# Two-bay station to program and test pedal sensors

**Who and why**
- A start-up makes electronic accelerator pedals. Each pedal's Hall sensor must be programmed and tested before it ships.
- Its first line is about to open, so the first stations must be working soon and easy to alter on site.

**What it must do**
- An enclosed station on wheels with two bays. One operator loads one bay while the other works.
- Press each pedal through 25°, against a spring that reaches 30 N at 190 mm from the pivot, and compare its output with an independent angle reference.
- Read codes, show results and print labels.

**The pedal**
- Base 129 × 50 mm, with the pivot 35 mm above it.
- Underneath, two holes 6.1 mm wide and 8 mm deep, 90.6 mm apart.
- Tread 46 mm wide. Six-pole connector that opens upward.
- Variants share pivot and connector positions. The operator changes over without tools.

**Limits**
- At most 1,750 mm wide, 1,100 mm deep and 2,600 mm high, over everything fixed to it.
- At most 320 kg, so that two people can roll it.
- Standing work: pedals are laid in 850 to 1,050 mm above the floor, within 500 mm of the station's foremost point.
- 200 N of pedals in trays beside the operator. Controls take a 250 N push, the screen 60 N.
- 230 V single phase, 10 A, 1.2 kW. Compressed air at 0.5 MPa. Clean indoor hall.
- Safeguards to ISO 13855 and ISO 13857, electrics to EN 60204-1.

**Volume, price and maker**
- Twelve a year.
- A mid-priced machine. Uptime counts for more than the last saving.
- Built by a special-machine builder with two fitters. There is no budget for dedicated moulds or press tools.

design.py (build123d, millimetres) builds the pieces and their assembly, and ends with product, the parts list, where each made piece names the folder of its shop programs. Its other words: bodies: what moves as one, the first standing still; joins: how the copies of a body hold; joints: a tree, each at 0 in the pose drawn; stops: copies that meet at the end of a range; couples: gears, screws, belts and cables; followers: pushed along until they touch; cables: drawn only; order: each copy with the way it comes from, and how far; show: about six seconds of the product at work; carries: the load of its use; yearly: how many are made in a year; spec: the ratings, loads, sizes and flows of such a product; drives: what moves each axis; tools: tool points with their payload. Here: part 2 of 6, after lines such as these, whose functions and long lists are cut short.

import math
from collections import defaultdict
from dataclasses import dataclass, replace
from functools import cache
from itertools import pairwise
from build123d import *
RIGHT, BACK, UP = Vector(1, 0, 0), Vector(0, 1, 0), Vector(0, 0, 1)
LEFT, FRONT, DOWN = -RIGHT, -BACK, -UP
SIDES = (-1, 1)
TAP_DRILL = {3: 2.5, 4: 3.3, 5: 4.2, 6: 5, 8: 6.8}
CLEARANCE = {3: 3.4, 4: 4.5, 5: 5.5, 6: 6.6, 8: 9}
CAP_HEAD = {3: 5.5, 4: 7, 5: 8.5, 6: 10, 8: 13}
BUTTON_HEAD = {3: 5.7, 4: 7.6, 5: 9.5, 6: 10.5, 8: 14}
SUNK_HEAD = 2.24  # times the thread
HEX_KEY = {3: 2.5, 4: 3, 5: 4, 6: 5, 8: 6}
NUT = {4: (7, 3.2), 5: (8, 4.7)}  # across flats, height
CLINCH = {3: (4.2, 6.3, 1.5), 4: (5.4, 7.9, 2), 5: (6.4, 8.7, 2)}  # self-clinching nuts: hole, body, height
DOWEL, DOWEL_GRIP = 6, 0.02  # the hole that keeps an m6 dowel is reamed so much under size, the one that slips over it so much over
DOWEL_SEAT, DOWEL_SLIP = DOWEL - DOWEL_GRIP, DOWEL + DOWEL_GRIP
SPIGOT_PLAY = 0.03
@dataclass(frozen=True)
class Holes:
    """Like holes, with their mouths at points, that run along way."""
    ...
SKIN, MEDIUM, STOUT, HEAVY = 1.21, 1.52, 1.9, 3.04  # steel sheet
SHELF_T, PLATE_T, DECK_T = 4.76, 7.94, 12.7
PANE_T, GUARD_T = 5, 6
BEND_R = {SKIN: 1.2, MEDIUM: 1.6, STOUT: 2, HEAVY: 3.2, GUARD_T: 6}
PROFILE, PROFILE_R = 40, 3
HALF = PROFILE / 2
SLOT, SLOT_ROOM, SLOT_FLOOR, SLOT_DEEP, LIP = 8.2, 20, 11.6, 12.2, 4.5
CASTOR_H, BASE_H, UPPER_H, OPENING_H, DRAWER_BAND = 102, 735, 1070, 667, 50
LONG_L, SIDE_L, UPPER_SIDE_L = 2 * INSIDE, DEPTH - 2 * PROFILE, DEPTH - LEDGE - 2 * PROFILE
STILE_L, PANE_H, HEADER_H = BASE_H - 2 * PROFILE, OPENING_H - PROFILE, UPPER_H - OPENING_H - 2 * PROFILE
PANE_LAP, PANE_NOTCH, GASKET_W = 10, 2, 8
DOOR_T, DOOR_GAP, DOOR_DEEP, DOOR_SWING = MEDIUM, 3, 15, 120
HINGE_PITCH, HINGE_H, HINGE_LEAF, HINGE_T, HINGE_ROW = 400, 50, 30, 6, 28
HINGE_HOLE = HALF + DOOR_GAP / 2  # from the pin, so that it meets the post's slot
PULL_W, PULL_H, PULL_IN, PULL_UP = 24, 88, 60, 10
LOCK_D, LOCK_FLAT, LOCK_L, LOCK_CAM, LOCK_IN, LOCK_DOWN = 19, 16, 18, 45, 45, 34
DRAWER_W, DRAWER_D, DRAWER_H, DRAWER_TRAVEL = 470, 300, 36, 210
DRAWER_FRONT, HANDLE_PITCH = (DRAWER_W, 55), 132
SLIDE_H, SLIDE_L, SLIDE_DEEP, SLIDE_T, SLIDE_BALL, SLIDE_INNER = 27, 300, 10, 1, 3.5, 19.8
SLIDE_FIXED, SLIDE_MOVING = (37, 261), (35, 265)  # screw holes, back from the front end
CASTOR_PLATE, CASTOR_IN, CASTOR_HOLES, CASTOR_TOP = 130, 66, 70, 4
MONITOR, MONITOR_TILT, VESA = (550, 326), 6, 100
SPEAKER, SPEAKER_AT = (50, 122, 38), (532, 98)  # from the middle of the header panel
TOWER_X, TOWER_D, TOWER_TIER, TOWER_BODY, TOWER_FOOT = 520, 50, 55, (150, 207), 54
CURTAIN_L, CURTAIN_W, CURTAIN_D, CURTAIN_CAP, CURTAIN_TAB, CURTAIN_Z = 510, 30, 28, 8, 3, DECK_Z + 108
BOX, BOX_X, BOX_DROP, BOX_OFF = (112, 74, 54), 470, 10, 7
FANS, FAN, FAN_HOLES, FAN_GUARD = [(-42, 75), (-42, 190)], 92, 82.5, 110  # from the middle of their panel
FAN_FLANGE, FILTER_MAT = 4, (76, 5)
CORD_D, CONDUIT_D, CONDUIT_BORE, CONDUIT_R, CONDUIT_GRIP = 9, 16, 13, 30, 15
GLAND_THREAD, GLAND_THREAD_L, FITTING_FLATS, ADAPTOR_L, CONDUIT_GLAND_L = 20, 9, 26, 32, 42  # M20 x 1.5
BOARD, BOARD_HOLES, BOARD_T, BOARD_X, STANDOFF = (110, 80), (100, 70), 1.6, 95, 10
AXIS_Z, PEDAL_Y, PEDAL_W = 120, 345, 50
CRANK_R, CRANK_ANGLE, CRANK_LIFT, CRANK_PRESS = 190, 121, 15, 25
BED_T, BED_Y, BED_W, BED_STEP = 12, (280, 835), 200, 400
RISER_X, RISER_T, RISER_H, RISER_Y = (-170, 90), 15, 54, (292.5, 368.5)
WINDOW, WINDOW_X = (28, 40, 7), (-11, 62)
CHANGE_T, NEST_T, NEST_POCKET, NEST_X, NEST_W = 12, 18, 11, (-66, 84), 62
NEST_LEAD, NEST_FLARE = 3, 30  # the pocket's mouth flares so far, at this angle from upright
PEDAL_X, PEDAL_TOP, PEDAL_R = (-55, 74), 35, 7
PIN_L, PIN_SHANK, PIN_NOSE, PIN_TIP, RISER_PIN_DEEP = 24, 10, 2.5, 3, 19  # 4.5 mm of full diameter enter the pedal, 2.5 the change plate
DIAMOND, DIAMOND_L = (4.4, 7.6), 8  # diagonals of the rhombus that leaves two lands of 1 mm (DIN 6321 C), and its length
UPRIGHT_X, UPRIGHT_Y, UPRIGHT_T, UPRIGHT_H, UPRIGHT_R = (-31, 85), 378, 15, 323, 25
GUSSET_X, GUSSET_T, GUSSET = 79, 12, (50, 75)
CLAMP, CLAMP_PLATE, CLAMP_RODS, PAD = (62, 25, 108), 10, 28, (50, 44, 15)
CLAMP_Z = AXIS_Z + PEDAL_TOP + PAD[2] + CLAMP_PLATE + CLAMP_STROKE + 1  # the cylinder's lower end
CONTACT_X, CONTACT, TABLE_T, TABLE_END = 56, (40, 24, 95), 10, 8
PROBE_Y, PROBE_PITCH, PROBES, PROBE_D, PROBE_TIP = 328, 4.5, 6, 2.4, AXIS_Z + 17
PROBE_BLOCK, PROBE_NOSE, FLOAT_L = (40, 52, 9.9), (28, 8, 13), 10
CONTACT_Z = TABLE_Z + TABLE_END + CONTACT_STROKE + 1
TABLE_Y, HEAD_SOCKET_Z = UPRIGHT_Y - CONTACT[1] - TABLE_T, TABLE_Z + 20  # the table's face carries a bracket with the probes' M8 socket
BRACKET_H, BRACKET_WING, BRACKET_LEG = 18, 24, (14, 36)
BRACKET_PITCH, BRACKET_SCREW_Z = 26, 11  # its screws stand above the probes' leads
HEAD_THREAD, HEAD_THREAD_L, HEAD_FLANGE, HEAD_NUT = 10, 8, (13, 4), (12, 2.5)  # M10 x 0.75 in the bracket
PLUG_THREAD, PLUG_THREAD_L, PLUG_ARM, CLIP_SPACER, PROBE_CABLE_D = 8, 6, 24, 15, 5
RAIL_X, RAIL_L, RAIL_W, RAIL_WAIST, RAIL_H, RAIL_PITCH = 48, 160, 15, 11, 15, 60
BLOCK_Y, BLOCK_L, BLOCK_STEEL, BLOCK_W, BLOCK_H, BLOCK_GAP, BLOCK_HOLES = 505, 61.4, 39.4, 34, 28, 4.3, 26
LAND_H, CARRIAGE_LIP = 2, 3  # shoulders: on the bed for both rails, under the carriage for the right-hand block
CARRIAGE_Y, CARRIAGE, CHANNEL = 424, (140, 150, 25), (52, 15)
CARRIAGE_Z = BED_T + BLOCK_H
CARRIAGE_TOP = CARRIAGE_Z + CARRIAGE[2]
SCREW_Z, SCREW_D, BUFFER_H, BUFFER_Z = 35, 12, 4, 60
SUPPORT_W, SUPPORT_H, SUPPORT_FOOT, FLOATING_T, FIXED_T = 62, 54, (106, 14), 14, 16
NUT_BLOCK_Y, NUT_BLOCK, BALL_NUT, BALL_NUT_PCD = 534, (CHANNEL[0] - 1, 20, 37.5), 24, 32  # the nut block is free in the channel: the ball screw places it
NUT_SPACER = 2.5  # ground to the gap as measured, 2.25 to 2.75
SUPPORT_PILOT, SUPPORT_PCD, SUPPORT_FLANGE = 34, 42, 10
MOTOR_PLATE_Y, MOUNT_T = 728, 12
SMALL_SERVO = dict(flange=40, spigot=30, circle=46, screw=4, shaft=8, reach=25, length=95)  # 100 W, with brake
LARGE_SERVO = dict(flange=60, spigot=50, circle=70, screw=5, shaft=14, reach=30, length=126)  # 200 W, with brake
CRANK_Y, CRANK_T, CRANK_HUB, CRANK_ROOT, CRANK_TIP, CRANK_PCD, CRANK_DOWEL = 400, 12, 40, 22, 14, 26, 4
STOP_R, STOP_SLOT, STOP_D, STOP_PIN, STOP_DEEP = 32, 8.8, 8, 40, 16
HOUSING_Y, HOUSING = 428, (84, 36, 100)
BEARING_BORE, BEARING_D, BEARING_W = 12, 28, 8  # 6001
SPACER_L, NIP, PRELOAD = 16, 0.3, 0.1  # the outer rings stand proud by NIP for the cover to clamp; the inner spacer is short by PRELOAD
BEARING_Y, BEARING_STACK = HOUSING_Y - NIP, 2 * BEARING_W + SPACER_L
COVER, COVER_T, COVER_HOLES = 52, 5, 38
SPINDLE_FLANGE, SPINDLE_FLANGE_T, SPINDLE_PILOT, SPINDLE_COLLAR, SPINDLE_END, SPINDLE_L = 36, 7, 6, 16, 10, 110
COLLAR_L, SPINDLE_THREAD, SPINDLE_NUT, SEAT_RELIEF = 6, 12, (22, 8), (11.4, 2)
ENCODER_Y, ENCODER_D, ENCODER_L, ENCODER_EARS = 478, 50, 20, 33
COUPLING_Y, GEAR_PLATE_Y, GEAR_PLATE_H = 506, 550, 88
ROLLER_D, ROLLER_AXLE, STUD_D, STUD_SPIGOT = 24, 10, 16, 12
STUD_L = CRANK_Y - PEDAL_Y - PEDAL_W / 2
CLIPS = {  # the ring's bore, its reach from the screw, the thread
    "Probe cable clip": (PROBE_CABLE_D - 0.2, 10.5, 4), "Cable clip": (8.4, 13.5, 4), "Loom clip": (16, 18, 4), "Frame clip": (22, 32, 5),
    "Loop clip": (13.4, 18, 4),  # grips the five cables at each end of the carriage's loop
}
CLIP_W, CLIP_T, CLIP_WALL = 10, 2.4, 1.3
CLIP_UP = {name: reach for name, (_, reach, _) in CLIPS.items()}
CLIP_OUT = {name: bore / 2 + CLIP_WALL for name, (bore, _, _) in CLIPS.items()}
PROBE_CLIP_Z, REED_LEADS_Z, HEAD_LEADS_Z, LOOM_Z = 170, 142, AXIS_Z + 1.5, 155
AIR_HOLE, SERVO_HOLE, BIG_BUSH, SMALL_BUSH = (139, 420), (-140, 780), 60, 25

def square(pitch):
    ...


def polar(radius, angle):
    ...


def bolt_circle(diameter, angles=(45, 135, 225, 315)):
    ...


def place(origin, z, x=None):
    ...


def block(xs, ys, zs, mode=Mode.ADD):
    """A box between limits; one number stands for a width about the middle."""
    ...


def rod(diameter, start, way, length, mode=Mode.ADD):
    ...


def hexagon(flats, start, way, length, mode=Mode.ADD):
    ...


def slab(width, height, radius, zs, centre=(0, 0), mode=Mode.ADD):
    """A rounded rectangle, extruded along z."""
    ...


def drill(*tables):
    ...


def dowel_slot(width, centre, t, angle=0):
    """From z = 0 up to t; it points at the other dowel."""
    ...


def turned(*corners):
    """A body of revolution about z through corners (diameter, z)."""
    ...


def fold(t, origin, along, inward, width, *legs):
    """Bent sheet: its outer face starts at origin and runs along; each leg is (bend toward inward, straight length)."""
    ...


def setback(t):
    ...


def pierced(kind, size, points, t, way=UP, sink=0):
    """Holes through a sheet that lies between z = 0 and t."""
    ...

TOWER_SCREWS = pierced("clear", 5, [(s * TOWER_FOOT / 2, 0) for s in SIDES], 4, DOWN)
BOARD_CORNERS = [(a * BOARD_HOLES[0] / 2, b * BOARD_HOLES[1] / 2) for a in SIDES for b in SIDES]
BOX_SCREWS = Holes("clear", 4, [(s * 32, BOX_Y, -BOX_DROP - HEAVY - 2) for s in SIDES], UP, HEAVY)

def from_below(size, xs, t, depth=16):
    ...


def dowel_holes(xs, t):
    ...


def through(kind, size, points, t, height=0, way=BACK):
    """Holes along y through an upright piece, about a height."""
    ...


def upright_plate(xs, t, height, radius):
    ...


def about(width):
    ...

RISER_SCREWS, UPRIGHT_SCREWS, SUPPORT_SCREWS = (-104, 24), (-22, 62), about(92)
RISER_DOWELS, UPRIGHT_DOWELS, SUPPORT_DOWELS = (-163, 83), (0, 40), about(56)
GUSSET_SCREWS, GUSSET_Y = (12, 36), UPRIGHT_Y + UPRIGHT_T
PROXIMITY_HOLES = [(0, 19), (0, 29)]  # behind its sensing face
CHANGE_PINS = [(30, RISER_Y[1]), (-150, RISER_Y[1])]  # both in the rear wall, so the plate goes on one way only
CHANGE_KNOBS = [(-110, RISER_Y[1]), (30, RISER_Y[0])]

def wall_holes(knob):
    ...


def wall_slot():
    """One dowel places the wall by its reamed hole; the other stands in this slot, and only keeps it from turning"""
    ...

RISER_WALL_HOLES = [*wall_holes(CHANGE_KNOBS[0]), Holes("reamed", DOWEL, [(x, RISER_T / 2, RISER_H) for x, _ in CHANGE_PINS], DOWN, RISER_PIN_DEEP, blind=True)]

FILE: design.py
WINDOW_WALL_HOLES = wall_holes(CHANGE_KNOBS[1])


def make_riser_wall():  # at the front it is turned end for end, and has no pins
    with BuildPart() as wall:
        block(RISER_X, (0, RISER_T), (0, RISER_H))
        drill(*RISER_WALL_HOLES)
        wall_slot()
    return wall.part


def make_window_wall():  # the front of the left bay's riser
    with BuildPart() as wall:
        block(RISER_X, (0, RISER_T), (0, RISER_H))
        with BuildSketch(Plane.XZ), Locations(*[(x, RISER_H / 2) for x in WINDOW_X]):
            RectangleRounded(*WINDOW)
        extrude(amount=-RISER_T, mode=Mode.SUBTRACT)
        drill(*WINDOW_WALL_HOLES)
        wall_slot()
    return wall.part


NEST_PINS, NEST_SCREWS = [(-35, 0), (55, 10)], [(-15, -12), (35, -12), (10, 12)]  # y from the pedal's middle
CHANGE_Y = (RISER_Y[0] - RISER_T / 2, RISER_Y[1] + RISER_T / 2)
CHANGE_SCREWS = pierced("clear", 6, CHANGE_KNOBS, CHANGE_T, DOWN)
CHANGE_PLATE_HOLES = [
    CHANGE_SCREWS,
    pierced("reamed", DOWEL, CHANGE_PINS[:1] + [(x, PEDAL_Y + y) for x, y in NEST_PINS], CHANGE_T, DOWN),
    pierced("tapped", 4, [(x, PEDAL_Y + y) for x, y in NEST_SCREWS], CHANGE_T, DOWN),
]


def make_change_plate():
    with BuildPart() as plate:
        slab(RISER_X[1] - RISER_X[0], CHANGE_Y[1] - CHANGE_Y[0], 3, (0, CHANGE_T), (sum(RISER_X) / 2, sum(CHANGE_Y) / 2))
        drill(*CHANGE_PLATE_HOLES)
        dowel_slot(DOWEL, CHANGE_PINS[1], CHANGE_T)
    return plate.part


NEST_FLOOR = NEST_T - NEST_POCKET
NEST_HOLES = [pierced("countersunk", 4, NEST_SCREWS, NEST_FLOOR, DOWN), pierced("reamed", DOWEL, NEST_PINS, NEST_FLOOR, DOWN)]
NEST_ROOM = (PEDAL_X[1] - PEDAL_X[0] + 1, PEDAL_W + 1, PEDAL_R)
NEST_MOUTH = NEST_LEAD / math.tan(math.radians(NEST_FLARE))


def make_nest():  # the flare brings the pedal's holes over the cones of the pins
    with BuildPart() as nest:
        slab(NEST_X[1] - NEST_X[0], NEST_W, 4, (0, NEST_T), (sum(NEST_X) / 2, 0))
        slab(*NEST_ROOM, (NEST_FLOOR, NEST_T), (sum(PEDAL_X) / 2, 0), Mode.SUBTRACT)
        with BuildSketch(Plane.XY.offset(NEST_T - NEST_MOUTH)), Locations((sum(PEDAL_X) / 2, 0)):
            RectangleRounded(*NEST_ROOM)
        extrude(amount=NEST_POCKET / 2, taper=-NEST_FLARE, mode=Mode.SUBTRACT)
        drill(*NEST_HOLES)
    return nest.part


PIN_CORNERS = [(DOWEL - 1, 0), (DOWEL + DOWEL_GRIP, 1), (DOWEL + DOWEL_GRIP, PIN_SHANK), (DOWEL - 0.05, PIN_SHANK), (DOWEL - 0.05, PIN_L - PIN_NOSE), (PIN_TIP, PIN_L)]
DIAMOND_CORNERS = [polar(DIAMOND[k % 2] / 2, 90 * k) for k in range(4)]


def make_locating_pin():  # hardened, ground, and pressed in by its lower end; the cone leads plate or pedal on
    with BuildPart() as pin:
        turned((0, 0), *PIN_CORNERS, (0, PIN_L))
    return pin.part


def make_diamond_pin():  # its x points at the round pin: it only keeps the pedal from turning, and takes 0.4 of pitch error either way
    with BuildPart() as pin:
        add(make_locating_pin())
        with BuildSketch(Plane.XY.offset(PIN_L)) as flats:
            Circle(DOWEL)
            Polygon(*DIAMOND_CORNERS, align=None, mode=Mode.SUBTRACT)
        extrude(flats.sketch, amount=-DIAMOND_L, mode=Mode.SUBTRACT)
    return pin.part


CLAMP_SCREWS, CONTACT_SCREWS = (22, 86), (20, 75)  # above each cylinder's lower end
FIBRES = [(50, 104), (64, AXIS_Z + 3)]  # the first sees the pedal; the second looks over its base, and sees it only if it sits high
UPRIGHT_CONTACT_SCREWS = through("clear", 5, [(CONTACT_X, CONTACT_Z + z) for z in CONTACT_SCREWS], UPRIGHT_T, -BED_T, FRONT)
UPRIGHT_GUSSET_SCREW = Holes("counterbored", 5, [(GUSSET_X - 1, 0, 60)], BACK, UPRIGHT_T, sink=5.5)
UPRIGHT_CLIP = Holes("tapped", 4, [(UPRIGHT_X[1], UPRIGHT_T / 2, PROBE_CLIP_Z - BED_T)], LEFT, 10, blind=True)
UPRIGHT_HOLES = [
    from_below(6, UPRIGHT_SCREWS, UPRIGHT_T), dowel_holes(UPRIGHT_DOWELS, UPRIGHT_T), UPRIGHT_CONTACT_SCREWS, UPRIGHT_GUSSET_SCREW,
    through("tapped", 4, [*[(0, CLAMP_Z + z) for z in CLAMP_SCREWS], *FIBRES], UPRIGHT_T, -BED_T), UPRIGHT_CLIP,
]


def make_upright():
    with BuildPart() as upright:
        upright_plate(UPRIGHT_X, UPRIGHT_T, UPRIGHT_H, UPRIGHT_R)
        drill(*UPRIGHT_HOLES)
    return upright.part


GUSSET_HOLES = [
    Holes("tapped", 6, [(0, y, 0) for y in GUSSET_SCREWS], UP, 16, blind=True),
    Holes("tapped", 5, [(-1, 0, 60)], BACK, 12, blind=True),
]


def make_gusset():
    with BuildPart() as gusset:
        with BuildSketch(Plane.YZ):
            Polygon((0, 0), (GUSSET[0], 0), (GUSSET[0], 22), (18, GUSSET[1]), (0, GUSSET[1]), align=None)
        extrude(amount=GUSSET_T / 2, both=True)
        drill(*GUSSET_HOLES)
    return gusset.part


PAD_SCREWS = [(s * 18, 0) for s in SIDES]
CLAMP_PAD_HOLES = [Holes("counterbored", 4, [(x, y, -PAD[2]) for x, y in PAD_SCREWS], UP, PAD[2], sink=6)]


def make_clamp_pad():  # hangs under the cylinder's plate, at z = 0
    with BuildPart() as pad:
        slab(PAD[0], PAD[1], 5, (-PAD[2], 0), (0, 10 - PAD[1] / 2))
        drill(*CLAMP_PAD_HOLES)
    return pad.part


PROBE_ROW = [((k - (PROBES - 1) / 2) * PROBE_PITCH, 0) for k in range(PROBES)]
FLOAT_SCREWS = [(s * 11, 33) for s in SIDES]  # y from the row of probes
PROBE_BLOCK_HOLES = [
    Holes("drilled", PROBE_D, [(x, y, -PROBE_BLOCK[2] - PROBE_NOSE[2]) for x, y in PROBE_ROW], UP, PROBE_BLOCK[2] + PROBE_NOSE[2]),
    Holes("drilled", 5.6, [(x, y, -PROBE_BLOCK[2]) for x, y in FLOAT_SCREWS], UP, PROBE_BLOCK[2]),  # floats 0.3 each way on 5 mm shoulders
]
NOSE_LEAD = 1


def make_probe_block():  # hangs under the contact table, at z = 0
    with BuildPart() as holder:
        slab(PROBE_BLOCK[0], PROBE_BLOCK[1], 3, (-PROBE_BLOCK[2], 0), (0, PROBE_BLOCK[1] / 2 - 9))
        slab(PROBE_NOSE[0], PROBE_NOSE[1], 2, (-PROBE_BLOCK[2] - PROBE_NOSE[2], -PROBE_BLOCK[2]))
        chamfer(holder.edges().group_by(Axis.Z)[0], NOSE_LEAD)
        drill(*PROBE_BLOCK_HOLES)
    return holder.part


HEAD_SOCKET_AT = place((BRACKET_WING, PROBE_Y - TABLE_Y, 0), RIGHT, DOWN)
BRACKET_SCREWS = Holes("clear", 4, [(x, -STOUT, BRACKET_SCREW_Z) for x in about(BRACKET_PITCH)], BACK, STOUT)
SPACER_STUD = Holes("clear", 4, [(BRACKET_WING + STOUT, PROBE_Y - TABLE_Y + CLIP_UP["Probe cable clip"], -BRACKET_LEG[1])], LEFT, STOUT)
SPACER_CLIP = Holes("tapped", 4, [Vector(SPACER_STUD.points[0]) + RIGHT * CLIP_SPACER], LEFT, 10)


def make_socket_bracket():  # lies on the table's face, y = 0; its wing takes the socket, and a leg below that the cable's clip
    with BuildPart() as bracket:
        socket, edge = HEAD_SOCKET_AT.position, CONTACT[0] / 2
        fold(STOUT, LEFT * edge, RIGHT, FRONT, BRACKET_H, (0, edge + BRACKET_WING - BEND_R[STOUT]), (90, BRACKET_H / 2 - socket.Y - setback(STOUT)))
        block(CONTACT[0], (-STOUT, 0), (0, BRACKET_H))
        with BuildSketch(Plane.YZ.offset(BRACKET_WING)) as leg:
            top, foot = Vector(socket.Y, 0), Vector(SPACER_STUD.points[0][1:])
            SlotCenterPoint((top + foot) / 2, foot, BRACKET_LEG[0])
        extrude(leg.sketch, amount=STOUT, dir=RIGHT)
        drill(BRACKET_SCREWS, SPACER_STUD, Holes("drilled", HEAD_THREAD + 0.2, [socket], RIGHT, STOUT))
    return bracket.part


# A4: carriage and ball screw
TOWER_SCREW_X, TOWER_DOWEL_X, NUT_BLOCK_SCREW_X = about(66), about(30), about(41)
NUT_BLOCK_SCREW_Y = 6
LIP_X = RAIL_X + BLOCK_W / 2
TOWER_Y = (HOUSING_Y + HOUSING[1] / 2 - CARRIAGE_Y, GEAR_PLATE_Y + MOUNT_T / 2 - CARRIAGE_Y)  # spindle housing and gear plate
CARRIAGE_BLOCK_SCREWS = Holes("counterbored", 4, [(s * RAIL_X + x, BLOCK_Y - CARRIAGE_Y + y, CARRIAGE[2]) for s in SIDES for x, y in square(BLOCK_HOLES)], DOWN, CARRIAGE[2], sink=9)
CARRIAGE_NUT_SCREWS = Holes("counterbored", 5, [(x, NUT_BLOCK_Y + NUT_BLOCK_SCREW_Y - CARRIAGE_Y, CARRIAGE[2]) for x in NUT_BLOCK_SCREW_X], DOWN, CARRIAGE[2] - CHANNEL[1], sink=5.2)
CARRIAGE_TOWER_SCREWS = [Holes("counterbored", 6, [(x, y, 0) for x in TOWER_SCREW_X], UP, CARRIAGE[2], sink=14) for y in TOWER_Y]
CARRIAGE_HOLES = [
    CARRIAGE_BLOCK_SCREWS, CARRIAGE_NUT_SCREWS, *CARRIAGE_TOWER_SCREWS,
    Holes("reamed", DOWEL_SEAT, [(x, y, CARRIAGE[2]) for x in TOWER_DOWEL_X for y in TOWER_Y], DOWN, CARRIAGE[2] - CHANNEL[1]),
]


def make_carriage():
    with BuildPart() as carriage:
        slab(CARRIAGE[0], CARRIAGE[1], 3, (-CARRIAGE_LIP, CARRIAGE[2]), (0, CARRIAGE[1] / 2))
        block((-CARRIAGE[0] / 2, LIP_X), (0, CARRIAGE[1]), (-CARRIAGE_LIP, 0), Mode.SUBTRACT)
        block(CHANNEL[0], (0, CARRIAGE[1]), (0, CHANNEL[1]), Mode.SUBTRACT)
        drill(*CARRIAGE_HOLES)
    return carriage.part


NUT_BLOCK_Z = CARRIAGE_Z + CHANNEL[1] - NUT_SPACER - NUT_BLOCK[2]
NUT_BLOCK_HOLES = [
    through("bored", BALL_NUT, [(0, 0)], NUT_BLOCK[1], SCREW_Z - NUT_BLOCK_Z, FRONT),
    Holes("tapped", 4, [(x, NUT_BLOCK[1], SCREW_Z - NUT_BLOCK_Z + z) for x, z in bolt_circle(BALL_NUT_PCD)], FRONT, 11, blind=True),
    Holes("tapped", 5, [(x, NUT_BLOCK_SCREW_Y, NUT_BLOCK[2]) for x in NUT_BLOCK_SCREW_X], DOWN, 11, blind=True),
]


def make_nut_block():
    with BuildPart() as holder:
        upright_plate(about(NUT_BLOCK[0]), NUT_BLOCK[1], NUT_BLOCK[2], 1)
        drill(*NUT_BLOCK_HOLES)
    return holder.part


NUT_SPACER_HOLES = [pierced("clear", 5, [(x, NUT_BLOCK_SCREW_Y) for x in NUT_BLOCK_SCREW_X], NUT_SPACER, DOWN)]


def nut_spacer_blank(t):
    with BuildPart() as blank:
        slab(*NUT_BLOCK[:2], 2, (0, t), (0, NUT_BLOCK[1] / 2))
    return blank.part


def make_nut_spacer():  # takes up the height tolerances of guides, carriage and blocks, so that the nut runs on the bearings' line
    with BuildPart() as spacer:
        add(nut_spacer_blank(NUT_SPACER))
        drill(*NUT_SPACER_HOLES)
    return spacer.part


SCREW_H = SCREW_Z - BED_T


def foot_screws(t):
    return Holes("clear", 6, [(x, t / 2, SUPPORT_FOOT[1]) for x in SUPPORT_SCREWS], DOWN, SUPPORT_FOOT[1])


FLOATING_BLOCK_HOLES = [
    through("bored", 22, [(0, 0)], FLOATING_T, SCREW_H),  # 608 bearing
    through("tapped", 4, [(0, BUFFER_Z - BED_T)], FLOATING_T), foot_screws(FLOATING_T), dowel_holes(SUPPORT_DOWELS, FLOATING_T),
]
FIXED_BLOCK_HOLES = [
    through("bored", SUPPORT_PILOT, [(0, 0)], FIXED_T, SCREW_H),  # FK10 support unit
    through("tapped", 4, [(0, BUFFER_Z - SCREW_Z), *bolt_circle(SUPPORT_PCD)], FIXED_T, SCREW_H), foot_screws(FIXED_T), dowel_holes(SUPPORT_DOWELS, FIXED_T),
]
MOTOR_PLATE_HOLES = [
    through("bored", SMALL_SERVO["spigot"], [(0, 0)], MOUNT_T, SCREW_H),  # 40 mm servo flange
    through("tapped", 4, bolt_circle(SMALL_SERVO["circle"], (45, 225)), MOUNT_T, SCREW_H), foot_screws(MOUNT_T), dowel_holes(SUPPORT_DOWELS, MOUNT_T),
]


def footed_block(t, height, holes):
    """Stands on two dowels, and is screwed down from above."""
    with BuildPart() as support:
        with BuildSketch(Plane.XZ) as outline:
            Rectangle(SUPPORT_W, height, align=(Align.CENTER, Align.MIN))
            Rectangle(*SUPPORT_FOOT, align=(Align.CENTER, Align.MIN))
            fillet([v for v in outline.vertices() if v.Y > 0 and abs(v.X) < SUPPORT_SCREWS[1]], 8)
        extrude(amount=-t)
        drill(*holes)
    return support.part


def make_floating_block():
    return footed_block(FLOATING_T, SUPPORT_H, FLOATING_BLOCK_HOLES)


def make_fixed_block():
    return footed_block(FIXED_T, SUPPORT_H, FIXED_BLOCK_HOLES)


def make_motor_plate():  # with the coupling slid back into its bore, it lifts off with the motor
    return footed_block(MOUNT_T, SUPPORT_H - 6, MOTOR_PLATE_HOLES)


# A3: spindle and crank
AXIS_H = AXIS_Z - CARRIAGE_TOP
HOME_Y = CRANK_Y + CRANK_T + 1  # the home switch's sensing face; it is sure of aluminium to 1.6 mm
SPINDLE_HOUSING_HOLES = [
    through("drilled", BEARING_D - 5, [(0, 0)], HOUSING[1], AXIS_H),
    Holes("bored", BEARING_D, [(0, 0, AXIS_H)], BACK, BEARING_STACK - NIP, blind=True),  # both 6001 bearings
    Holes("tapped", 4, [(x, 0, AXIS_H + z) for x, z in square(COVER_HOLES)], BACK, 9, blind=True),
    Holes("reamed", STOP_D - DOWEL_GRIP, [(0, 0, AXIS_H - STOP_R)], BACK, STOP_DEEP, blind=True),
    Holes("tapped", 4, [(s * ENCODER_EARS, HOUSING[1], AXIS_H) for s in SIDES], FRONT, 9, blind=True),
    Holes("tapped", 3, [(x, HOME_Y - HOUSING_Y + back, HOUSING[2]) for x, back in PROXIMITY_HOLES], DOWN, 9, blind=True),
    from_below(6, TOWER_SCREW_X, HOUSING[1]), dowel_holes(TOWER_DOWEL_X, HOUSING[1]),
]


def make_spindle_housing():
    with BuildPart() as housing:
        upright_plate(about(HOUSING[0]), HOUSING[1], HOUSING[2], 25)
        drill(*SPINDLE_HOUSING_HOLES)
    return housing.part


BEARING_COVER_HOLES = [pierced("countersunk", 4, square(COVER_HOLES), COVER_T, DOWN), pierced("drilled", BEARING_D - 5, [(0, 0)], COVER_T, DOWN)]


def make_bearing_cover():
    with BuildPart() as cover:
        slab(COVER, COVER, 6, (0, COVER_T))
        drill(*BEARING_COVER_HOLES)
    return cover.part


GEAR_SCREWS = through("clear", 5, bolt_circle(LARGE_SERVO["circle"]), MOUNT_T, AXIS_H)
GEAR_PLATE_CLIPS = {
    name: Holes("tapped", 4, [(-HOUSING[0] / 2, MOUNT_T / 2, z - CARRIAGE_TOP - CLIP_UP[name])], RIGHT, 10, blind=True)
    for name, z in (("Cable clip", HEAD_LEADS_Z), ("Loop clip", LOOM_Z))
}
GEAR_PLATE_HOLES = [
    through("bored", LARGE_SERVO["spigot"], [(0, 0)], MOUNT_T, AXIS_H),  # 60 mm gear flange
    GEAR_SCREWS, from_below(6, TOWER_SCREW_X, MOUNT_T), dowel_holes(TOWER_DOWEL_X, MOUNT_T), *GEAR_PLATE_CLIPS.values(),
]


def make_gear_plate():
    with BuildPart() as plate:
        upright_plate(about(HOUSING[0]), MOUNT_T, GEAR_PLATE_H, 12)
        drill(*GEAR_PLATE_HOLES)
    return plate.part


# The spindle runs along z from the face that carries the crank
SEAT_Z = BEARING_Y - CRANK_Y - CRANK_T
THREAD_Z = SEAT_Z + BEARING_STACK + COLLAR_L - 2
SPINDLE_FRONT = [(BEARING_BORE - 1.2, -SPINDLE_PILOT), (BEARING_BORE - SPIGOT_PLAY, 0.6 - SPINDLE_PILOT), (BEARING_BORE - SPIGOT_PLAY, 0), (SPINDLE_FLANGE - 0.8, 0), (SPINDLE_FLANGE, 0.4)]
SPINDLE_REAR = [
    (SPINDLE_FLANGE, SPINDLE_FLANGE_T - 0.4), (SPINDLE_FLANGE - 0.8, SPINDLE_FLANGE_T), (SPINDLE_COLLAR, SPINDLE_FLANGE_T), (SPINDLE_COLLAR, SEAT_Z),
    (SEAT_RELIEF[0], SEAT_Z), (SEAT_RELIEF[0], SEAT_Z + SEAT_RELIEF[1]), (BEARING_BORE, SEAT_Z + SEAT_RELIEF[1]),
    (BEARING_BORE, THREAD_Z + SPINDLE_THREAD - 1), (SPINDLE_END, THREAD_Z + SPINDLE_THREAD), (SPINDLE_END, SPINDLE_L - 0.6), (SPINDLE_END - 1.2, SPINDLE_L),
]
CRANK_BOLTS, CRANK_PIN = bolt_circle(CRANK_PCD, (0, 120, 240)), (-CRANK_PCD / 2, 0)
SPINDLE_HOLES = [pierced("tapped", 5, CRANK_BOLTS, SPINDLE_FLANGE_T), pierced("reamed", CRANK_DOWEL - DOWEL_GRIP, [CRANK_PIN], SPINDLE_FLANGE_T)]


def make_spindle():  # its bearing seat is ground to j5; M12 x 1 for the lock nut from THREAD_Z
    with BuildPart() as spindle:
        turned((0, -SPINDLE_PILOT), *SPINDLE_FRONT, *SPINDLE_REAR, (0, SPINDLE_L))
        drill(*SPINDLE_HOLES)
    return spindle.part


def ring(bore, outside, length, edge=0.3):
    with BuildPart() as sleeve:
        rod(outside, (0, 0, 0), UP, length)
        if edge:
            chamfer(sleeve.edges().filter_by(GeomType.CIRCLE), edge)
        rod(bore, (0, 0, 0), UP, length, Mode.SUBTRACT)
    return sleeve.part


INNER_SPACER, OUTER_SPACER = (BEARING_BORE + 0.1, SPINDLE_COLLAR, SPACER_L - PRELOAD), (BEARING_D - 5, BEARING_D - 0.1, SPACER_L)
LOCK_COLLAR, ROLLER = (BEARING_BORE + 0.1, SPINDLE_COLLAR, COLLAR_L), (ROLLER_AXLE + 0.1, ROLLER_D, PEDAL_W - 0.3)


def make_inner_spacer():  # ground to suit its own bearings and outer spacer, within 0.005, so PRELOAD is nominal
    return ring(*INNER_SPACER)


def make_outer_spacer():  # its faces are ground parallel
    return ring(*OUTER_SPACER)


def make_lock_collar():
    return ring(*LOCK_COLLAR)


def make_roller():
    return ring(*ROLLER)


CRANK_SCREWS = Holes("counterbored", 5, [(x, -y, CRANK_T) for x, y in CRANK_BOLTS], DOWN, CRANK_T, sink=2.5)
CRANK_HOLES = [CRANK_SCREWS, pierced("reamed", BEARING_BORE, [(0, 0), (CRANK_R, 0)], CRANK_T, DOWN)]
STOP_ARC = (270 - CRANK_ANGLE - CRANK_PRESS - 1, CRANK_LIFT + CRANK_PRESS + 2)  # start and sweep of the hard stop's slot


def make_crank():  # its arm runs along x, its rear face lies on z = 0
    with BuildPart() as crank:
        with BuildSketch() as outline:
            Circle(CRANK_HUB)
            lean = math.degrees(math.acos((CRANK_ROOT - CRANK_TIP) / CRANK_R))
            root, tip = polar(CRANK_ROOT, lean), polar(CRANK_TIP, lean)
            Polygon((root[0], -root[1]), (CRANK_R + tip[0], -tip[1]), (CRANK_R + tip[0], tip[1]), root, align=None)
            with Locations((CRANK_R, 0)):
                Circle(CRANK_TIP)
            fillet([v for v in outline.vertices() if 0 < v.X < CRANK_HUB and abs(v.Y) > 1], 15)
            SlotArc(Edge.make_circle(STOP_R, Plane.XY, STOP_ARC[0], sum(STOP_ARC)), STOP_SLOT, mode=Mode.SUBTRACT)
        extrude(amount=CRANK_T)
        drill(*CRANK_HOLES)
        dowel_slot(CRANK_DOWEL + DOWEL_GRIP, CRANK_PIN, CRANK_T)
    return crank.part


STUD_CORNERS = [(STUD_SPIGOT - 1, 1 - CRANK_T), (STUD_SPIGOT - SPIGOT_PLAY, 1.5 - CRANK_T), (STUD_SPIGOT - SPIGOT_PLAY, 0), (STUD_D, 0), (STUD_D, STUD_L - 0.5), (STUD_D - 1, STUD_L)]
ROLLER_STUD_HOLES = [
    Holes("drilled", TAP_DRILL[8], [(0, 0, STUD_L)], DOWN, STUD_L + CRANK_T - 1),
    *[Holes("tapped", 8, [(0, 0, z)], way, 16, blind=True) for z, way in ((STUD_L, DOWN), (1 - CRANK_T, UP))],
]


def make_roller_stud():  # a screw from behind draws its shoulder against the crank
    with BuildPart() as stud:
        turned((0, 1 - CRANK_T), *STUD_CORNERS, (0, STUD_L))
        drill(*ROLLER_STUD_HOLES)
    return stud.part


BOARD_SCREWS = pierced("drilled", 3.2, BOARD_CORNERS, BOARD_T, DOWN)


def make_interface_board():  # 5 V sensor supply, shunt, loads and the relay to the programmer
    with BuildPart() as board:
        block(BOARD[0], BOARD[1], (0, BOARD_T))
        drill(BOARD_SCREWS)
    return board.part


# ---------------------------------------------------------------- Bought: fasteners and frame fittings


def shank(d, length):
    return [(0, -length), (d * 0.78, -length), (d, d * 0.11 - length)]


@cache
def make_cap_screw(d, length):
    with BuildPart() as screw:
        turned(*shank(d, length), (d, 0), (CAP_HEAD[d], 0), (CAP_HEAD[d], 0.9 * d), (CAP_HEAD[d] - 0.2 * d, d), (0, d))
        hexagon(HEX_KEY[d], (0, 0, d), DOWN, 0.55 * d, Mode.SUBTRACT)
    return screw.part


@cache
def make_button_screw(d, length):
    with BuildPart() as screw:
        head, high = BUTTON_HEAD[d], 0.55 * d
        turned(*shank(d, length), (d, 0), (head, 0), (head, 0.15 * high), (0.85 * head, 0.5 * high), (0.55 * head, 0.88 * high), (0.4 * head, high), (0, high))
        hexagon(0.62 * d, (0, 0, high), DOWN, 0.6 * high, Mode.SUBTRACT)
    return screw.part


@cache
def make_sunk_screw(d, length):
    with BuildPart() as screw:
        turned(*shank(d, length), (d, (1 - SUNK_HEAD) * d / 2), (SUNK_HEAD * d, 0), (0, 0))
        hexagon(0.62 * d, (0, 0, 0), DOWN, 0.4 * d, Mode.SUBTRACT)
    return screw.part


GUARD_SCREW_L, GUARD_SCREW_FLANGE = 16, (11.8, 1)


def make_guard_screw():  # its flange spreads the load on the plastic
    with BuildPart() as screw:
        (flange, rim), head, high = GUARD_SCREW_FLANGE, BUTTON_HEAD[5], 2.75
        turned(*shank(5, GUARD_SCREW_L), (5, 0), (flange, 0), (flange, rim), (head, rim), (0.7 * head, 0.8 * high), (0.4 * head, high), (0, high))
        hexagon(3, (0, 0, high), DOWN, 0.6 * high, Mode.SUBTRACT)
    return screw.part


@cache
def make_nut(d):
    with BuildPart() as nut:
        hexagon(NUT[d][0], (0, 0, 0), UP, NUT[d][1])
        rod(d, (0, 0, 0), UP, NUT[d][1], Mode.SUBTRACT)
    return nut.part


@cache
def make_clinch_nut(d):
    with BuildPart() as nut:
        hole, body, high = CLINCH[d]
        turned((d, -0.9), (hole, -0.9), (hole, 0), (body, 0), (body, high), (d, high))
    return nut.part


WASHER = (8.4, 21, 4)  # DIN 7349; it bridges the crank's bore

def make_stud_washer():
    return ring(*WASHER, 0)


def make_spindle_nut():
    with BuildPart() as nut:
        outside, high = SPINDLE_NUT
        turned((BEARING_BORE, 0), (outside - 1, 0), (outside, 0.5), (outside, high), (BEARING_BORE, high))
        with PolarLocations(outside / 2, 4):  # for a hook spanner
            block(4, 3, (0, high), Mode.SUBTRACT)
    return nut.part


HAMMER, HAMMER_NECK, HAMMER_BEVEL = (7.8, 19, 5), 2.2, 2.5


@cache
def make_hammer_nut(d):  # drawn turned and tight; the slot runs along x
    with BuildPart() as nut:
        for length, high in ((HAMMER[1], -HAMMER[2]), (HAMMER[0], HAMMER_NECK)):
            with BuildSketch() as plan:
                Rectangle(HAMMER[0], length)
                fillet([v for v in plan.vertices() if v.X * v.Y > 0], HAMMER[0] * 0.45)
            extrude(amount=high)
        with Locations(*[Location((0, s * HAMMER[1] / 2, -HAMMER[2]), (45, 0, 0)) for s in SIDES]):
            Box(HAMMER[0], HAMMER_BEVEL * math.sqrt(2), HAMMER_BEVEL * math.sqrt(2), mode=Mode.SUBTRACT)
        rod(HAMMER[0] - 0.2, (0, 0, 0), DOWN, SLOT_DEEP - LIP)  # its spring, 6 long when free, stands on the slot's floor and keeps it in place
        rod(HAMMER[0] - 1.2, (0, 0, -HAMMER[2]), DOWN, SLOT_DEEP, Mode.SUBTRACT)
        rod(d, (0, 0, HAMMER_NECK), DOWN, HAMMER[2] + HAMMER_NECK, Mode.SUBTRACT)
    return nut.part


@cache
def make_dowel(length, d=DOWEL):
    with BuildPart() as pin:
        turned((0, 0), (0.8 * d, 0), (d, d / 10), (d, length - d / 10), (0.8 * d, length), (0, length))
    return pin.part


def make_stop_pin():
    return make_dowel(STOP_PIN, STOP_D)


def shoulder_screw(d, length, thread, thread_l, head, head_h):  # the shoulder seats on z = 0
    with BuildPart() as screw:
        turned(*shank(thread, thread_l), (thread, 0), (d, 0), (d, length), (head, length), (head, length + head_h), (0, length + head_h))
        hexagon(d / 2, (0, 0, length + head_h), DOWN, head_h / 2, Mode.SUBTRACT)
    return screw.part


def make_float_screw():
    return shoulder_screw(5, FLOAT_L, 4, 8, 9, 4)


def make_roller_axle():
    return shoulder_screw(ROLLER_AXLE - 0.02, PEDAL_W, 8, 13, 16, 7)


def make_thumb_screw():
    with BuildPart() as screw:
        turned(*shank(6, 20), (6, 0), (12, 0), (12, 10), (23, 10), (24, 10.5), (24, 14.5), (23, 15), (0, 15))
    return screw.part


LUG_T, LUG_L = 1.2, 17
LUG_SCREW = pierced("clear", 5, [(0, 0)], LUG_T, DOWN)


def make_earth_lug():  # ring terminal with a toothed lock washer; its wire leaves along x
    with BuildPart() as lug:
        rod(10, (0, 0, 0), UP, LUG_T)
        block((0, LUG_L), 5, (0, LUG_T))
        rod(5, (8, 0, 3), RIGHT, LUG_L - 8)
        rod(5.3, (0, 0, 0), UP, LUG_T, Mode.SUBTRACT)
    return lug.part


def make_earth_stud():  # welded to a door or panel before that is coated
    with BuildPart() as stud:
        turned((0, 0), (9, 0), (9, 1), (5, 1), (5, 11), (0, 11))
    return stud.part


CONTACT_WASHER = (5.3, 20, 2)


def make_contact_washer():  # bridges the slot under the frame's earth lug; its teeth cut through the anodising
    return ring(*CONTACT_WASHER, 0)


def clip_screw(name):
    return pierced("clear", CLIPS[name][2], [(0, 0)], CLIP_T, DOWN)


def p_clip(name):  # its cables run along x
    with BuildPart() as clip:
        centre = (-CLIP_W / 2, CLIP_UP[name], CLIP_OUT[name])
        block(CLIP_W, (-4.5, CLIP_UP[name]), (0, CLIP_T))
        rod(2 * CLIP_OUT[name], centre, RIGHT, CLIP_W)
        rod(CLIPS[name][0], centre, RIGHT, CLIP_W, Mode.SUBTRACT)
        if name == "Frame clip":  # its foot bridges the slot
            slab(HALF, HALF, 2, (0, CLIP_T))
        drill(clip_screw(name))
    return clip.part


def make_probe_cable_clip():
    return p_clip("Probe cable clip")


def make_cable_clip():
    return p_clip("Cable clip")


def make_loom_clip():
    return p_clip("Loom clip")


def make_loop_clip():
    return p_clip("Loop clip")


def make_frame_clip():
    return p_clip("Frame clip")


def slot_nibs(way):
    """Two nibs that enter a slot along way, so that a fitting can't turn on its one screw."""
    with Locations(place((0, 0, 0), UP, way)):
        for s in SIDES:
            block((s * 5, s * 9), SLOT - 0.2, (-2, 0))


def make_standoff():
    with BuildPart() as post:
        hexagon(5.5, (0, 0, 0), UP, STANDOFF)
        rod(3, (0, 0, 0), DOWN, 6)
        rod(3, (0, 0, STANDOFF), DOWN, 7, Mode.SUBTRACT)
    return post.part


@cache
def make_slot_strip(length):  # lies flush in the slot, along z; its face is y = 0
    with BuildPart() as strip:
        with BuildSketch():
            mouth = SLOT / 2 - 0.05
            leg = [(mouth, 0), (mouth, -LIP), (mouth + 0.45, -LIP - 0.05), (mouth - 0.4, -LIP - 1.6), (mouth - 0.8, -LIP - 1.6), (mouth - 0.8, -0.9)]
            Polygon(*[(-x, y) for x, y in leg], *reversed(leg), align=None)
        extrude(amount=length)
    return strip.part


def make_end_cap():
    with BuildPart() as cap:
        slab(PROFILE, PROFILE, PROFILE_R, (0, 4))
        chamfer(cap.edges().group_by(Axis.Z)[-1], 1)
        rod(TAP_DRILL[8] + 0.09, (0, 0, 0), DOWN, 10)  # the peg has ribs that crush in the core
    return cap.part


def make_post_cap():
    return make_end_cap()


def gasket(length):  # grips a pane's edge, which lies on y = 0; runs along z
    with BuildPart() as channel:
        block(GASKET_W, (-PANE_LAP, SLOT_DEEP - PANE_LAP), length)
        block(PANE_T - 0.8, (-PANE_LAP, 0), length, Mode.SUBTRACT)
    return channel.part


def make_level_gasket():
    return gasket(UPPER_SIDE_L - 2 * PANE_NOTCH)


def make_upright_gasket():
    return gasket(PANE_H - 2 * PANE_NOTCH)


def bush(hole, rim):  # its barb snaps under the deck
    with BuildPart() as sleeve:
        barb = [(hole - 4, -DECK_T - 3), (hole - 1, -DECK_T - 3), (hole + 0.9, -DECK_T - 0.3), (hole - 0.3, -DECK_T - 0.3)]
        turned(*barb, (hole - 0.3, 0), (hole + rim, 0), (hole + rim, 1), (hole + rim - 2, 2), (hole - 2, 2), (hole - 4, 1))
    return sleeve.part


def make_large_bush():
    return bush(BIG_BUSH, 10)


def make_small_bush():
    return bush(SMALL_BUSH, 7)


@cache
def make_grommet(hole):  # for a sheet between z = 0 and SKIN
    with BuildPart() as grommet:
        turned((hole - 4, -1.5), (hole + 2, -1.5), (hole + 3, 0), (hole, 0), (hole, SKIN), (hole + 3, SKIN), (hole + 2, SKIN + 1.5), (hole - 4, SKIN + 1.5))
    return grommet.part


# ---------------------------------------------------------------- Bought: castors, hinges, catches, slides

CASTOR_SCREWS = Holes("clear", 6, [(x, y, -CASTOR_TOP) for x, y in square(CASTOR_HOLES)], UP, CASTOR_TOP)
CASTOR_WHEEL, CASTOR_TRAIL, CASTOR_FOOT = (63, 29), 32, -28


def make_castor_body():  # hangs from z = 0
    with BuildPart() as body:
        slab(CASTOR_HOLES + 20, CASTOR_HOLES + 20, 9, (-CASTOR_TOP, 0))
        drill(CASTOR_SCREWS)
        rod(72, (0, 0, -CASTOR_TOP), DOWN, 8)
        with BuildSketch(Plane.XZ) as cheek:
            Polygon((-58, -12), (-58, -76), (-4, -76), (20, -85), (54, -85), (60, -40), (40, -12), align=None)
            fillet(cheek.vertices(), 8)
        extrude(amount=27, both=True)
        block((-3, 70), CASTOR_WHEEL[1] + 4, (-CASTOR_H, -34), Mode.SUBTRACT)
        block((-60, CASTOR_FOOT + 23), 60, (-50, -34), Mode.SUBTRACT)
        rod(12, (CASTOR_FOOT, 0, -14), DOWN, 70, Mode.SUBTRACT)
        rod(8, (CASTOR_TRAIL, -27, CASTOR_WHEEL[0] / 2 - CASTOR_H), BACK, 54)
    return body.part


def make_castor_wheel():
    with BuildPart() as wheel:
        hub = (CASTOR_TRAIL, -CASTOR_WHEEL[1] / 2, CASTOR_WHEEL[0] / 2 - CASTOR_H)
        rod(CASTOR_WHEEL[0], hub, BACK, CASTOR_WHEEL[1])
        fillet(wheel.edges().filter_by(GeomType.CIRCLE), 3)
        rod(8.1, hub, BACK, CASTOR_WHEEL[1], Mode.SUBTRACT)
    return wheel.part


def make_castor_foot():  # screwed down to the floor by its thumb wheel
    with BuildPart() as foot:
        rod(54, (CASTOR_FOOT, 0, -CASTOR_H), UP, 18)
        chamfer(foot.edges().group_by(Axis.Z)[-1], 4)
        rod(12, (CASTOR_FOOT, 0, -CASTOR_H), UP, CASTOR_H - 16)
        rod(44, (CASTOR_FOOT, 0, -48), UP, 14)
    return foot.part


# A hinge's pin is the z axis; its leaves lie on y = HINGE_T, the frame's toward -x
KNUCKLE, KNUCKLE_H, HINGE_PIN = 10, 20, 5
HINGE_SCREWS = [Holes("countersunk", 5, [(s * HINGE_HOLE, 0, b * HINGE_ROW / 2) for b in SIDES], BACK, HINGE_T) for s in SIDES]


def hinge_plate(side):
    with BuildSketch(Plane.XZ) as outline:
        with Locations((side * (HINGE_LEAF + 0.5) / 2, 0)):
            Rectangle(HINGE_LEAF - 0.5, HINGE_H)
        fillet(outline.vertices().group_by(Axis.X)[-1 if side > 0 else 0], 4)
    extrude(outline.sketch, amount=-HINGE_T)
    drill(HINGE_SCREWS[side > 0])


def make_hinge_frame_leaf():
    with BuildPart() as leaf:
        hinge_plate(-1)
        rod(KNUCKLE, (0, 0, -HINGE_H / 2), UP, HINGE_H)
        with BuildSketch():  # the lug that stops the door
            Polygon((0, 0), (-13, 0), polar(13, -DOOR_SWING), align=None)
        extrude(amount=KNUCKLE_H / 2, both=True)
        rod(KNUCKLE + 0.6, (0, 0, -KNUCKLE_H / 2 - 0.1), UP, KNUCKLE_H + 0.2, Mode.SUBTRACT)
        rod(HINGE_PIN, (0, 0, -HINGE_H / 2), UP, HINGE_H)
    return leaf.part


def make_hinge_door_leaf():
    with BuildPart() as leaf:
        hinge_plate(1)
        rod(KNUCKLE + 0.6, [(0, 0, KNUCKLE_H / 2), (0, 0, -HINGE_H - KNUCKLE_H / 2)], UP, HINGE_H, Mode.SUBTRACT)
        rod(KNUCKLE, (0, 0, -KNUCKLE_H / 2), UP, KNUCKLE_H)
        rod(HINGE_PIN + 0.1, (0, 0, -HINGE_H / 2), UP, HINGE_H, Mode.SUBTRACT)
    return leaf.part


CATCH_SCREW = pierced("clear", 5, [(0, 0)], 4, DOWN)


def make_door_catch():  # screwed to the rail's inner slot, it reaches under the rail to the door's skin
    with BuildPart() as catch:
        block(24, (-HALF - 22, 10), (0, 4))
        block(24, (-HALF - 22, -HALF - 8), (DOOR_T - PROFILE, 0))
        slot_nibs(RIGHT)
        drill(CATCH_SCREW)
    return catch.part


def make_flush_pull():
    with BuildPart() as pull:
        slab(PULL_W + 5, PULL_H + 5, 3, (-1.2, 0))
        slab(PULL_W - 0.3, PULL_H - 0.3, 2, (0, 14))
        with BuildSketch(Plane.XZ):  # barbs
            Polygon(*[(s * x, z) for s in SIDES for x, z in [(PULL_W / 2 + 0.4, DOOR_T + 0.05), (PULL_W / 2 - 0.2, DOOR_T + 3)][::s]], align=None)
        extrude(amount=10, both=True)
        slab(PULL_W - 2.7, PULL_H - 2.7, 1.5, (-1.2, 12.8), mode=Mode.SUBTRACT)
    return pull.part


def make_lock_barrel():  # its head lies on the door's face, z = 0; the barrel runs into the cabinet along z
    with BuildPart() as barrel:
        rod(LOCK_D, (0, 0, 0), UP, LOCK_L)
        block(LOCK_FLAT, LOCK_D, (0, LOCK_L), Mode.INTERSECT)
        rod(23, (0, 0, 0), DOWN, 2.5)
        rod(13.1, (0, 0, LOCK_L), DOWN, LOCK_L + 2.5, Mode.SUBTRACT)
    return barrel.part


def make_lock_plug():
    with BuildPart() as plug:
        rod(13, (0, 0, -2.5), UP, LOCK_L + 2.7)
        block(2.3, 7.8, (-2.5, 12), Mode.SUBTRACT)
    return plug.part


def make_lock_cam():  # turns up into the top rail's slot
    with BuildPart() as cam:
        slab(16, LOCK_CAM + 8, 7, (LOCK_L + 0.2, LOCK_L + 4.2), (0, LOCK_CAM / 2 - 4))
        hexagon(8, (0, 0, LOCK_L + 4.2), UP, 3.5)
    return cam.part


def make_lock_nut():
    with BuildPart() as nut:
        hexagon(22, (0, 0, DOOR_T), UP, 3)
        rod(LOCK_D, (0, 0, DOOR_T), UP, 3, Mode.SUBTRACT)
    return nut.part


def make_drawer_handle():  # stands on z = 0
    with BuildPart() as handle:
        with BuildSketch(Plane.XZ) as bow:
            Rectangle(HANDLE_PITCH + 22, 38, align=(Align.CENTER, Align.MIN))
            fillet(bow.vertices().group_by(Axis.Y)[-1], 14)
            RectangleRounded(HANDLE_PITCH - 22, 50, 8, mode=Mode.SUBTRACT)
        extrude(amount=11, both=True)
        rod(6, [(s * HANDLE_PITCH / 2, 0, 0) for s in SIDES], UP, 14, Mode.SUBTRACT)
    return handle.part


# The slide's back lies on z = 0; it runs back along x from its front end
SLIDE_SCREWS = pierced("clear", 4, [(x, 0) for x in SLIDE_FIXED], SLIDE_T, DOWN)
RUNNER_SCREWS = Holes("clear", 4, [(x, 0, SLIDE_DEEP - SLIDE_T) for x in SLIDE_MOVING], UP, SLIDE_T)
BALL_ROWS = [(0, s * (SLIDE_H + SLIDE_INNER - 2 * SLIDE_T) / 4, 5.8) for s in SIDES]


def make_slide_cabinet_rail():
    with BuildPart() as rail:
        block((0, SLIDE_L), SLIDE_H, (0, SLIDE_DEEP - 0.8))
        block((0, SLIDE_L - SLIDE_T), SLIDE_H - 2 * SLIDE_T, (SLIDE_T, SLIDE_DEEP), Mode.SUBTRACT)
        rod(SLIDE_BALL, BALL_ROWS, RIGHT, SLIDE_L - DRAWER_TRAVEL)
        drill(SLIDE_SCREWS)
    return rail.part


def make_slide_drawer_rail():
    with BuildPart() as rail:
        block((0, SLIDE_L - SLIDE_T), SLIDE_INNER + 1, (3.4, SLIDE_DEEP))
        block((0, SLIDE_L), SLIDE_INNER - 3.2, (0, SLIDE_DEEP - SLIDE_T), Mode.SUBTRACT)
        rod(SLIDE_BALL + 0.1, BALL_ROWS, RIGHT, SLIDE_L, Mode.SUBTRACT)
        drill(RUNNER_SCREWS)
    return rail.part


# ---------------------------------------------------------------- Bought: what the operator sees

MONITOR_BACK, MONITOR_SLIM, BEZEL, CHIN = 40, 14, 6, 20


def make_monitor():  # its VESA 100 face lies on z = 0, the screen looks along z
    with BuildPart() as case:
        slab(*MONITOR, 4, (MONITOR_BACK - MONITOR_SLIM, MONITOR_BACK))
        with BuildSketch(Plane.XY.offset(MONITOR_BACK - MONITOR_SLIM)):
            RectangleRounded(400, 230, 20)
        extrude(amount=MONITOR_SLIM - MONITOR_BACK, taper=25)
        block(MONITOR[0] - 2 * BEZEL, (CHIN - MONITOR[1] / 2, MONITOR[1] / 2 - BEZEL), (MONITOR_BACK - 2, MONITOR_BACK), Mode.SUBTRACT)
        rod(4, [(x, y, 0) for x, y in square(VESA)], UP, 10, Mode.SUBTRACT)
    return case.part


def make_monitor_screen():  # 1.2 mm of room all round in its bezel
    with BuildPart() as screen:
        width, room = MONITOR[0] - 2 * BEZEL, 1.2
        block(width - 2 * room, (CHIN - MONITOR[1] / 2 + room, MONITOR[1] / 2 - BEZEL - room), (MONITOR_BACK - 2, MONITOR_BACK - 0.5))
    return screen.part


def make_speaker():
    with BuildPart() as box:
        slab(SPEAKER[0], SPEAKER[1], 6, (0, SPEAKER[2]))
        chamfer(box.edges().group_by(Axis.Z)[-1], 3)
        rod(40, [(0, s * 26, SPEAKER[2]) for s in SIDES], DOWN, 1.5, Mode.SUBTRACT)
        rod(4, [(0, s * 40, 0) for s in SIDES], UP, 10, Mode.SUBTRACT)
        rod(20, (0, 0, 0), UP, 5, Mode.SUBTRACT)
    return box.part


def make_stack_light_stem():  # foot, folding joint, pole and buzzer
    with BuildPart() as stem:
        low, high = TOWER_BODY
        slab(TOWER_FOOT + 16, 38, 12, (0, 4))
        turned((0, 0), (36, 0), (30, 28), (20, 30), (20, low - 12), (40, low), (TOWER_D, low + 14), (TOWER_D, high), (0, high))
        with Locations((0, 0, 50)):
            Sphere(26)
        rod(12, (-28, 0, 50), RIGHT, 56)  # the joint's clamp screw
        with BuildSketch(Plane.XY.offset(low + 20)) as vents, PolarLocations(TOWER_D / 2, 12, 15):  # the buzzer's slots
            Rectangle(5, 3)
        extrude(vents.sketch, amount=20, mode=Mode.SUBTRACT)
        drill(TOWER_SCREWS)
    return stem.part


def tier(level):
    with BuildPart() as lens:
        low = TOWER_BODY[1] + level * TOWER_TIER
        turned((0, low), (TOWER_D - 2, low), (TOWER_D, low + 1), (TOWER_D, low + TOWER_TIER - 1), (TOWER_D - 2, low + TOWER_TIER), (0, low + TOWER_TIER))
    return lens.part


def make_green_tier():
    return tier(0)


def make_amber_tier():
    return tier(1)


def make_red_tier():
    return tier(2)


# A curtain bar stands along z beside its post's face, x = 0, and looks along x
CURTAIN_SCREWS = Holes("clear", 5, [(CURTAIN_TAB, 0, z) for z in (-11, CURTAIN_L + 11)], LEFT, CURTAIN_TAB)
CURTAIN_MID, CURTAIN_FACE, CURTAIN_SPAN, CURTAIN_PLUG = CURTAIN_TAB + CURTAIN_W / 2, CURTAIN_TAB + CURTAIN_W, (CURTAIN_CAP, CURTAIN_L - CURTAIN_CAP), 6


def curtain_window(mode):
    block((CURTAIN_FACE - 3, CURTAIN_FACE), 12, CURTAIN_SPAN, mode)
    block((CURTAIN_FACE - 3, CURTAIN_FACE - 1.5), 18, CURTAIN_SPAN, mode)


def make_curtain_bar():
    with BuildPart() as bar:
        slab(CURTAIN_W, CURTAIN_D, 3, CURTAIN_SPAN, (CURTAIN_MID, 0))
        curtain_window(Mode.SUBTRACT)
        for z in (CURTAIN_CAP, CURTAIN_L - CURTAIN_CAP - CURTAIN_PLUG):
            slab(18, 18, 2, (z, z + CURTAIN_PLUG), (CURTAIN_MID, 0), Mode.SUBTRACT)
    return bar.part


def make_curtain_lens():
    with BuildPart() as lens:
        curtain_window(Mode.ADD)
    return lens.part


def make_curtain_foot():
    with BuildPart() as cap:
        slab(CURTAIN_W, CURTAIN_D, 3, (0, CURTAIN_CAP), (CURTAIN_MID, 0))
        slab(18, 18, 2, (0, CURTAIN_CAP + CURTAIN_PLUG), (CURTAIN_MID, 0))
        block((0, CURTAIN_TAB), 18, (-20, CURTAIN_CAP))
        block((0, CURTAIN_MID), 18, (0, CURTAIN_CAP))
        rod(CLEARANCE[5], CURTAIN_SCREWS.points[0], LEFT, CURTAIN_TAB, Mode.SUBTRACT)
    return cap.part


def make_curtain_head():  # a foot turned over
    return make_curtain_foot()


BOX_SPLIT, BOX_GLAND, BUTTON_X, BUTTON_TRAVEL, STOP_NECK, START_D = 27, 10, 24, 4, 18, 23


def make_button_box():  # stands on z = 0
    with BuildPart() as base:
        slab(BOX[0], BOX[1], 7, (0, BOX_SPLIT))
        rod(14, (0, 0, 0), DOWN, BOX_GLAND)
        rod(4, [(x, 0, 0) for x, _, _ in BOX_SCREWS.points], UP, 11, Mode.SUBTRACT)
    return base.part


def make_button_box_lid():
    with BuildPart() as lid:
        slab(BOX[0], BOX[1], 7, (BOX_SPLIT, BOX[2]))
        fillet(lid.edges().group_by(Axis.Z)[-1], 4)
        rod(7, [(a * (BOX[0] / 2 - 10), b * (BOX[1] / 2 - 10), BOX[2]) for a in SIDES for b in SIDES], DOWN, 4, Mode.SUBTRACT)
        rod(29.5, [(s * BUTTON_X, 0, BOX[2]) for s in SIDES], UP, 7)  # bezels in 22 mm holes
        for s, d in zip(SIDES, (STOP_NECK, START_D)):
            rod(d + 0.2, (s * BUTTON_X, 0, BOX[2]), UP, 7, Mode.SUBTRACT)
    return lid.part


def make_stop_button():
    with BuildPart() as head:
        turned((0, BUTTON_TRAVEL - 7), (STOP_NECK, BUTTON_TRAVEL - 7), (STOP_NECK, 5), (30, 7), (30, 12), (22, 15), (0, 16))
    return head.part


def make_start_button():
    with BuildPart() as button:
        turned((0, BUTTON_TRAVEL - 7), (START_D, BUTTON_TRAVEL - 7), (START_D, 7), (START_D - 2, 8), (0, 8))
    return button.part


def make_fan_guard():  # lies outside the panel; its louvre snaps off to change the mat, drawn as one piece
    with BuildPart() as guard:
        slab(FAN_GUARD, FAN_GUARD, 6, (-9, 0))
        with GridLocations(1, 9, 1, 8):
            block(66, 5, (-9, 0), Mode.SUBTRACT)
        block(FILTER_MAT[0], FILTER_MAT[0], (-FILTER_MAT[1], 0), Mode.SUBTRACT)
        drill(FAN_SCREWS)
    return guard.part


def make_filter_mat():
    with BuildPart() as mat:
        block(FILTER_MAT[0], FILTER_MAT[0], (-FILTER_MAT[1], 0))
    return mat.part


FAN_SCREWS = Holes("countersunk", 4, [(x, y, -9) for x, y in square(FAN_HOLES)], UP, 9)


def make_fan():
    with BuildPart() as fan:
        for zs in ((0, FAN_FLANGE), (25 - FAN_FLANGE, 25)):
            slab(FAN, FAN, 5, zs)
        rod(FAN - 0.4, (0, 0, 0), UP, 25)
        rod(FAN - 4, (0, 0, 0), UP, 25, Mode.SUBTRACT)
        rod(36, (0, 0, 2), UP, 23)
        block(FAN - 2, 4, (22, 25))
        block(4, FAN - 2, (22, 25))
        with PolarLocations(29, 7), Locations(Location((0, 0, 11), (35, 0, 0))):
            Box(25, 19, 1.2)
        rod(4.3, [(x, y, 0) for x, y in square(FAN_HOLES)], UP, 25, Mode.SUBTRACT)
    return fan.part


def make_mains_gland():  # its seat lies on z = 0, its thread runs into the cabinet along z
    with BuildPart() as gland:
        turned((11, GLAND_THREAD_L), (GLAND_THREAD, GLAND_THREAD_L), (GLAND_THREAD, 0), (22, 0), (22, -20), (15, -27), (11, -27))
        hexagon(25, (0, 0, 0), DOWN, 6.5)
        rod(11, (0, 0, GLAND_THREAD_L), DOWN, 40, Mode.SUBTRACT)
        turned((CORD_D, -14), (12, -14), (12, -26), (CORD_D, -26))  # the seal, drawn up on the cord
    return gland.part


def make_mains_plug():  # lies on the floor; its cord leaves along y
    with BuildPart() as plug:
        slab(36, 34, 6, (0, 22), (0, -37))
        rod(14, (0, -20, 11), BACK, 20)
        with Locations(*[Location((x, -54, z), (0, lean, 0)) for x, z, lean in ((0, 17, 0), (-7, 7, 30), (7, 7, -30))]):
            block(1.5, (-18, 0), 6.4)
    return plug.part


def conduit_fitting(length):
    """Stands on z = 0; the conduit is pushed into its far end."""
    hexagon(FITTING_FLATS, (0, 0, 0), UP, length - CONDUIT_GRIP - 3)
    rod(FITTING_FLATS - 2, (0, 0, 0), UP, length)
    rod(CONDUIT_D, (0, 0, length), DOWN, CONDUIT_GRIP, Mode.SUBTRACT)
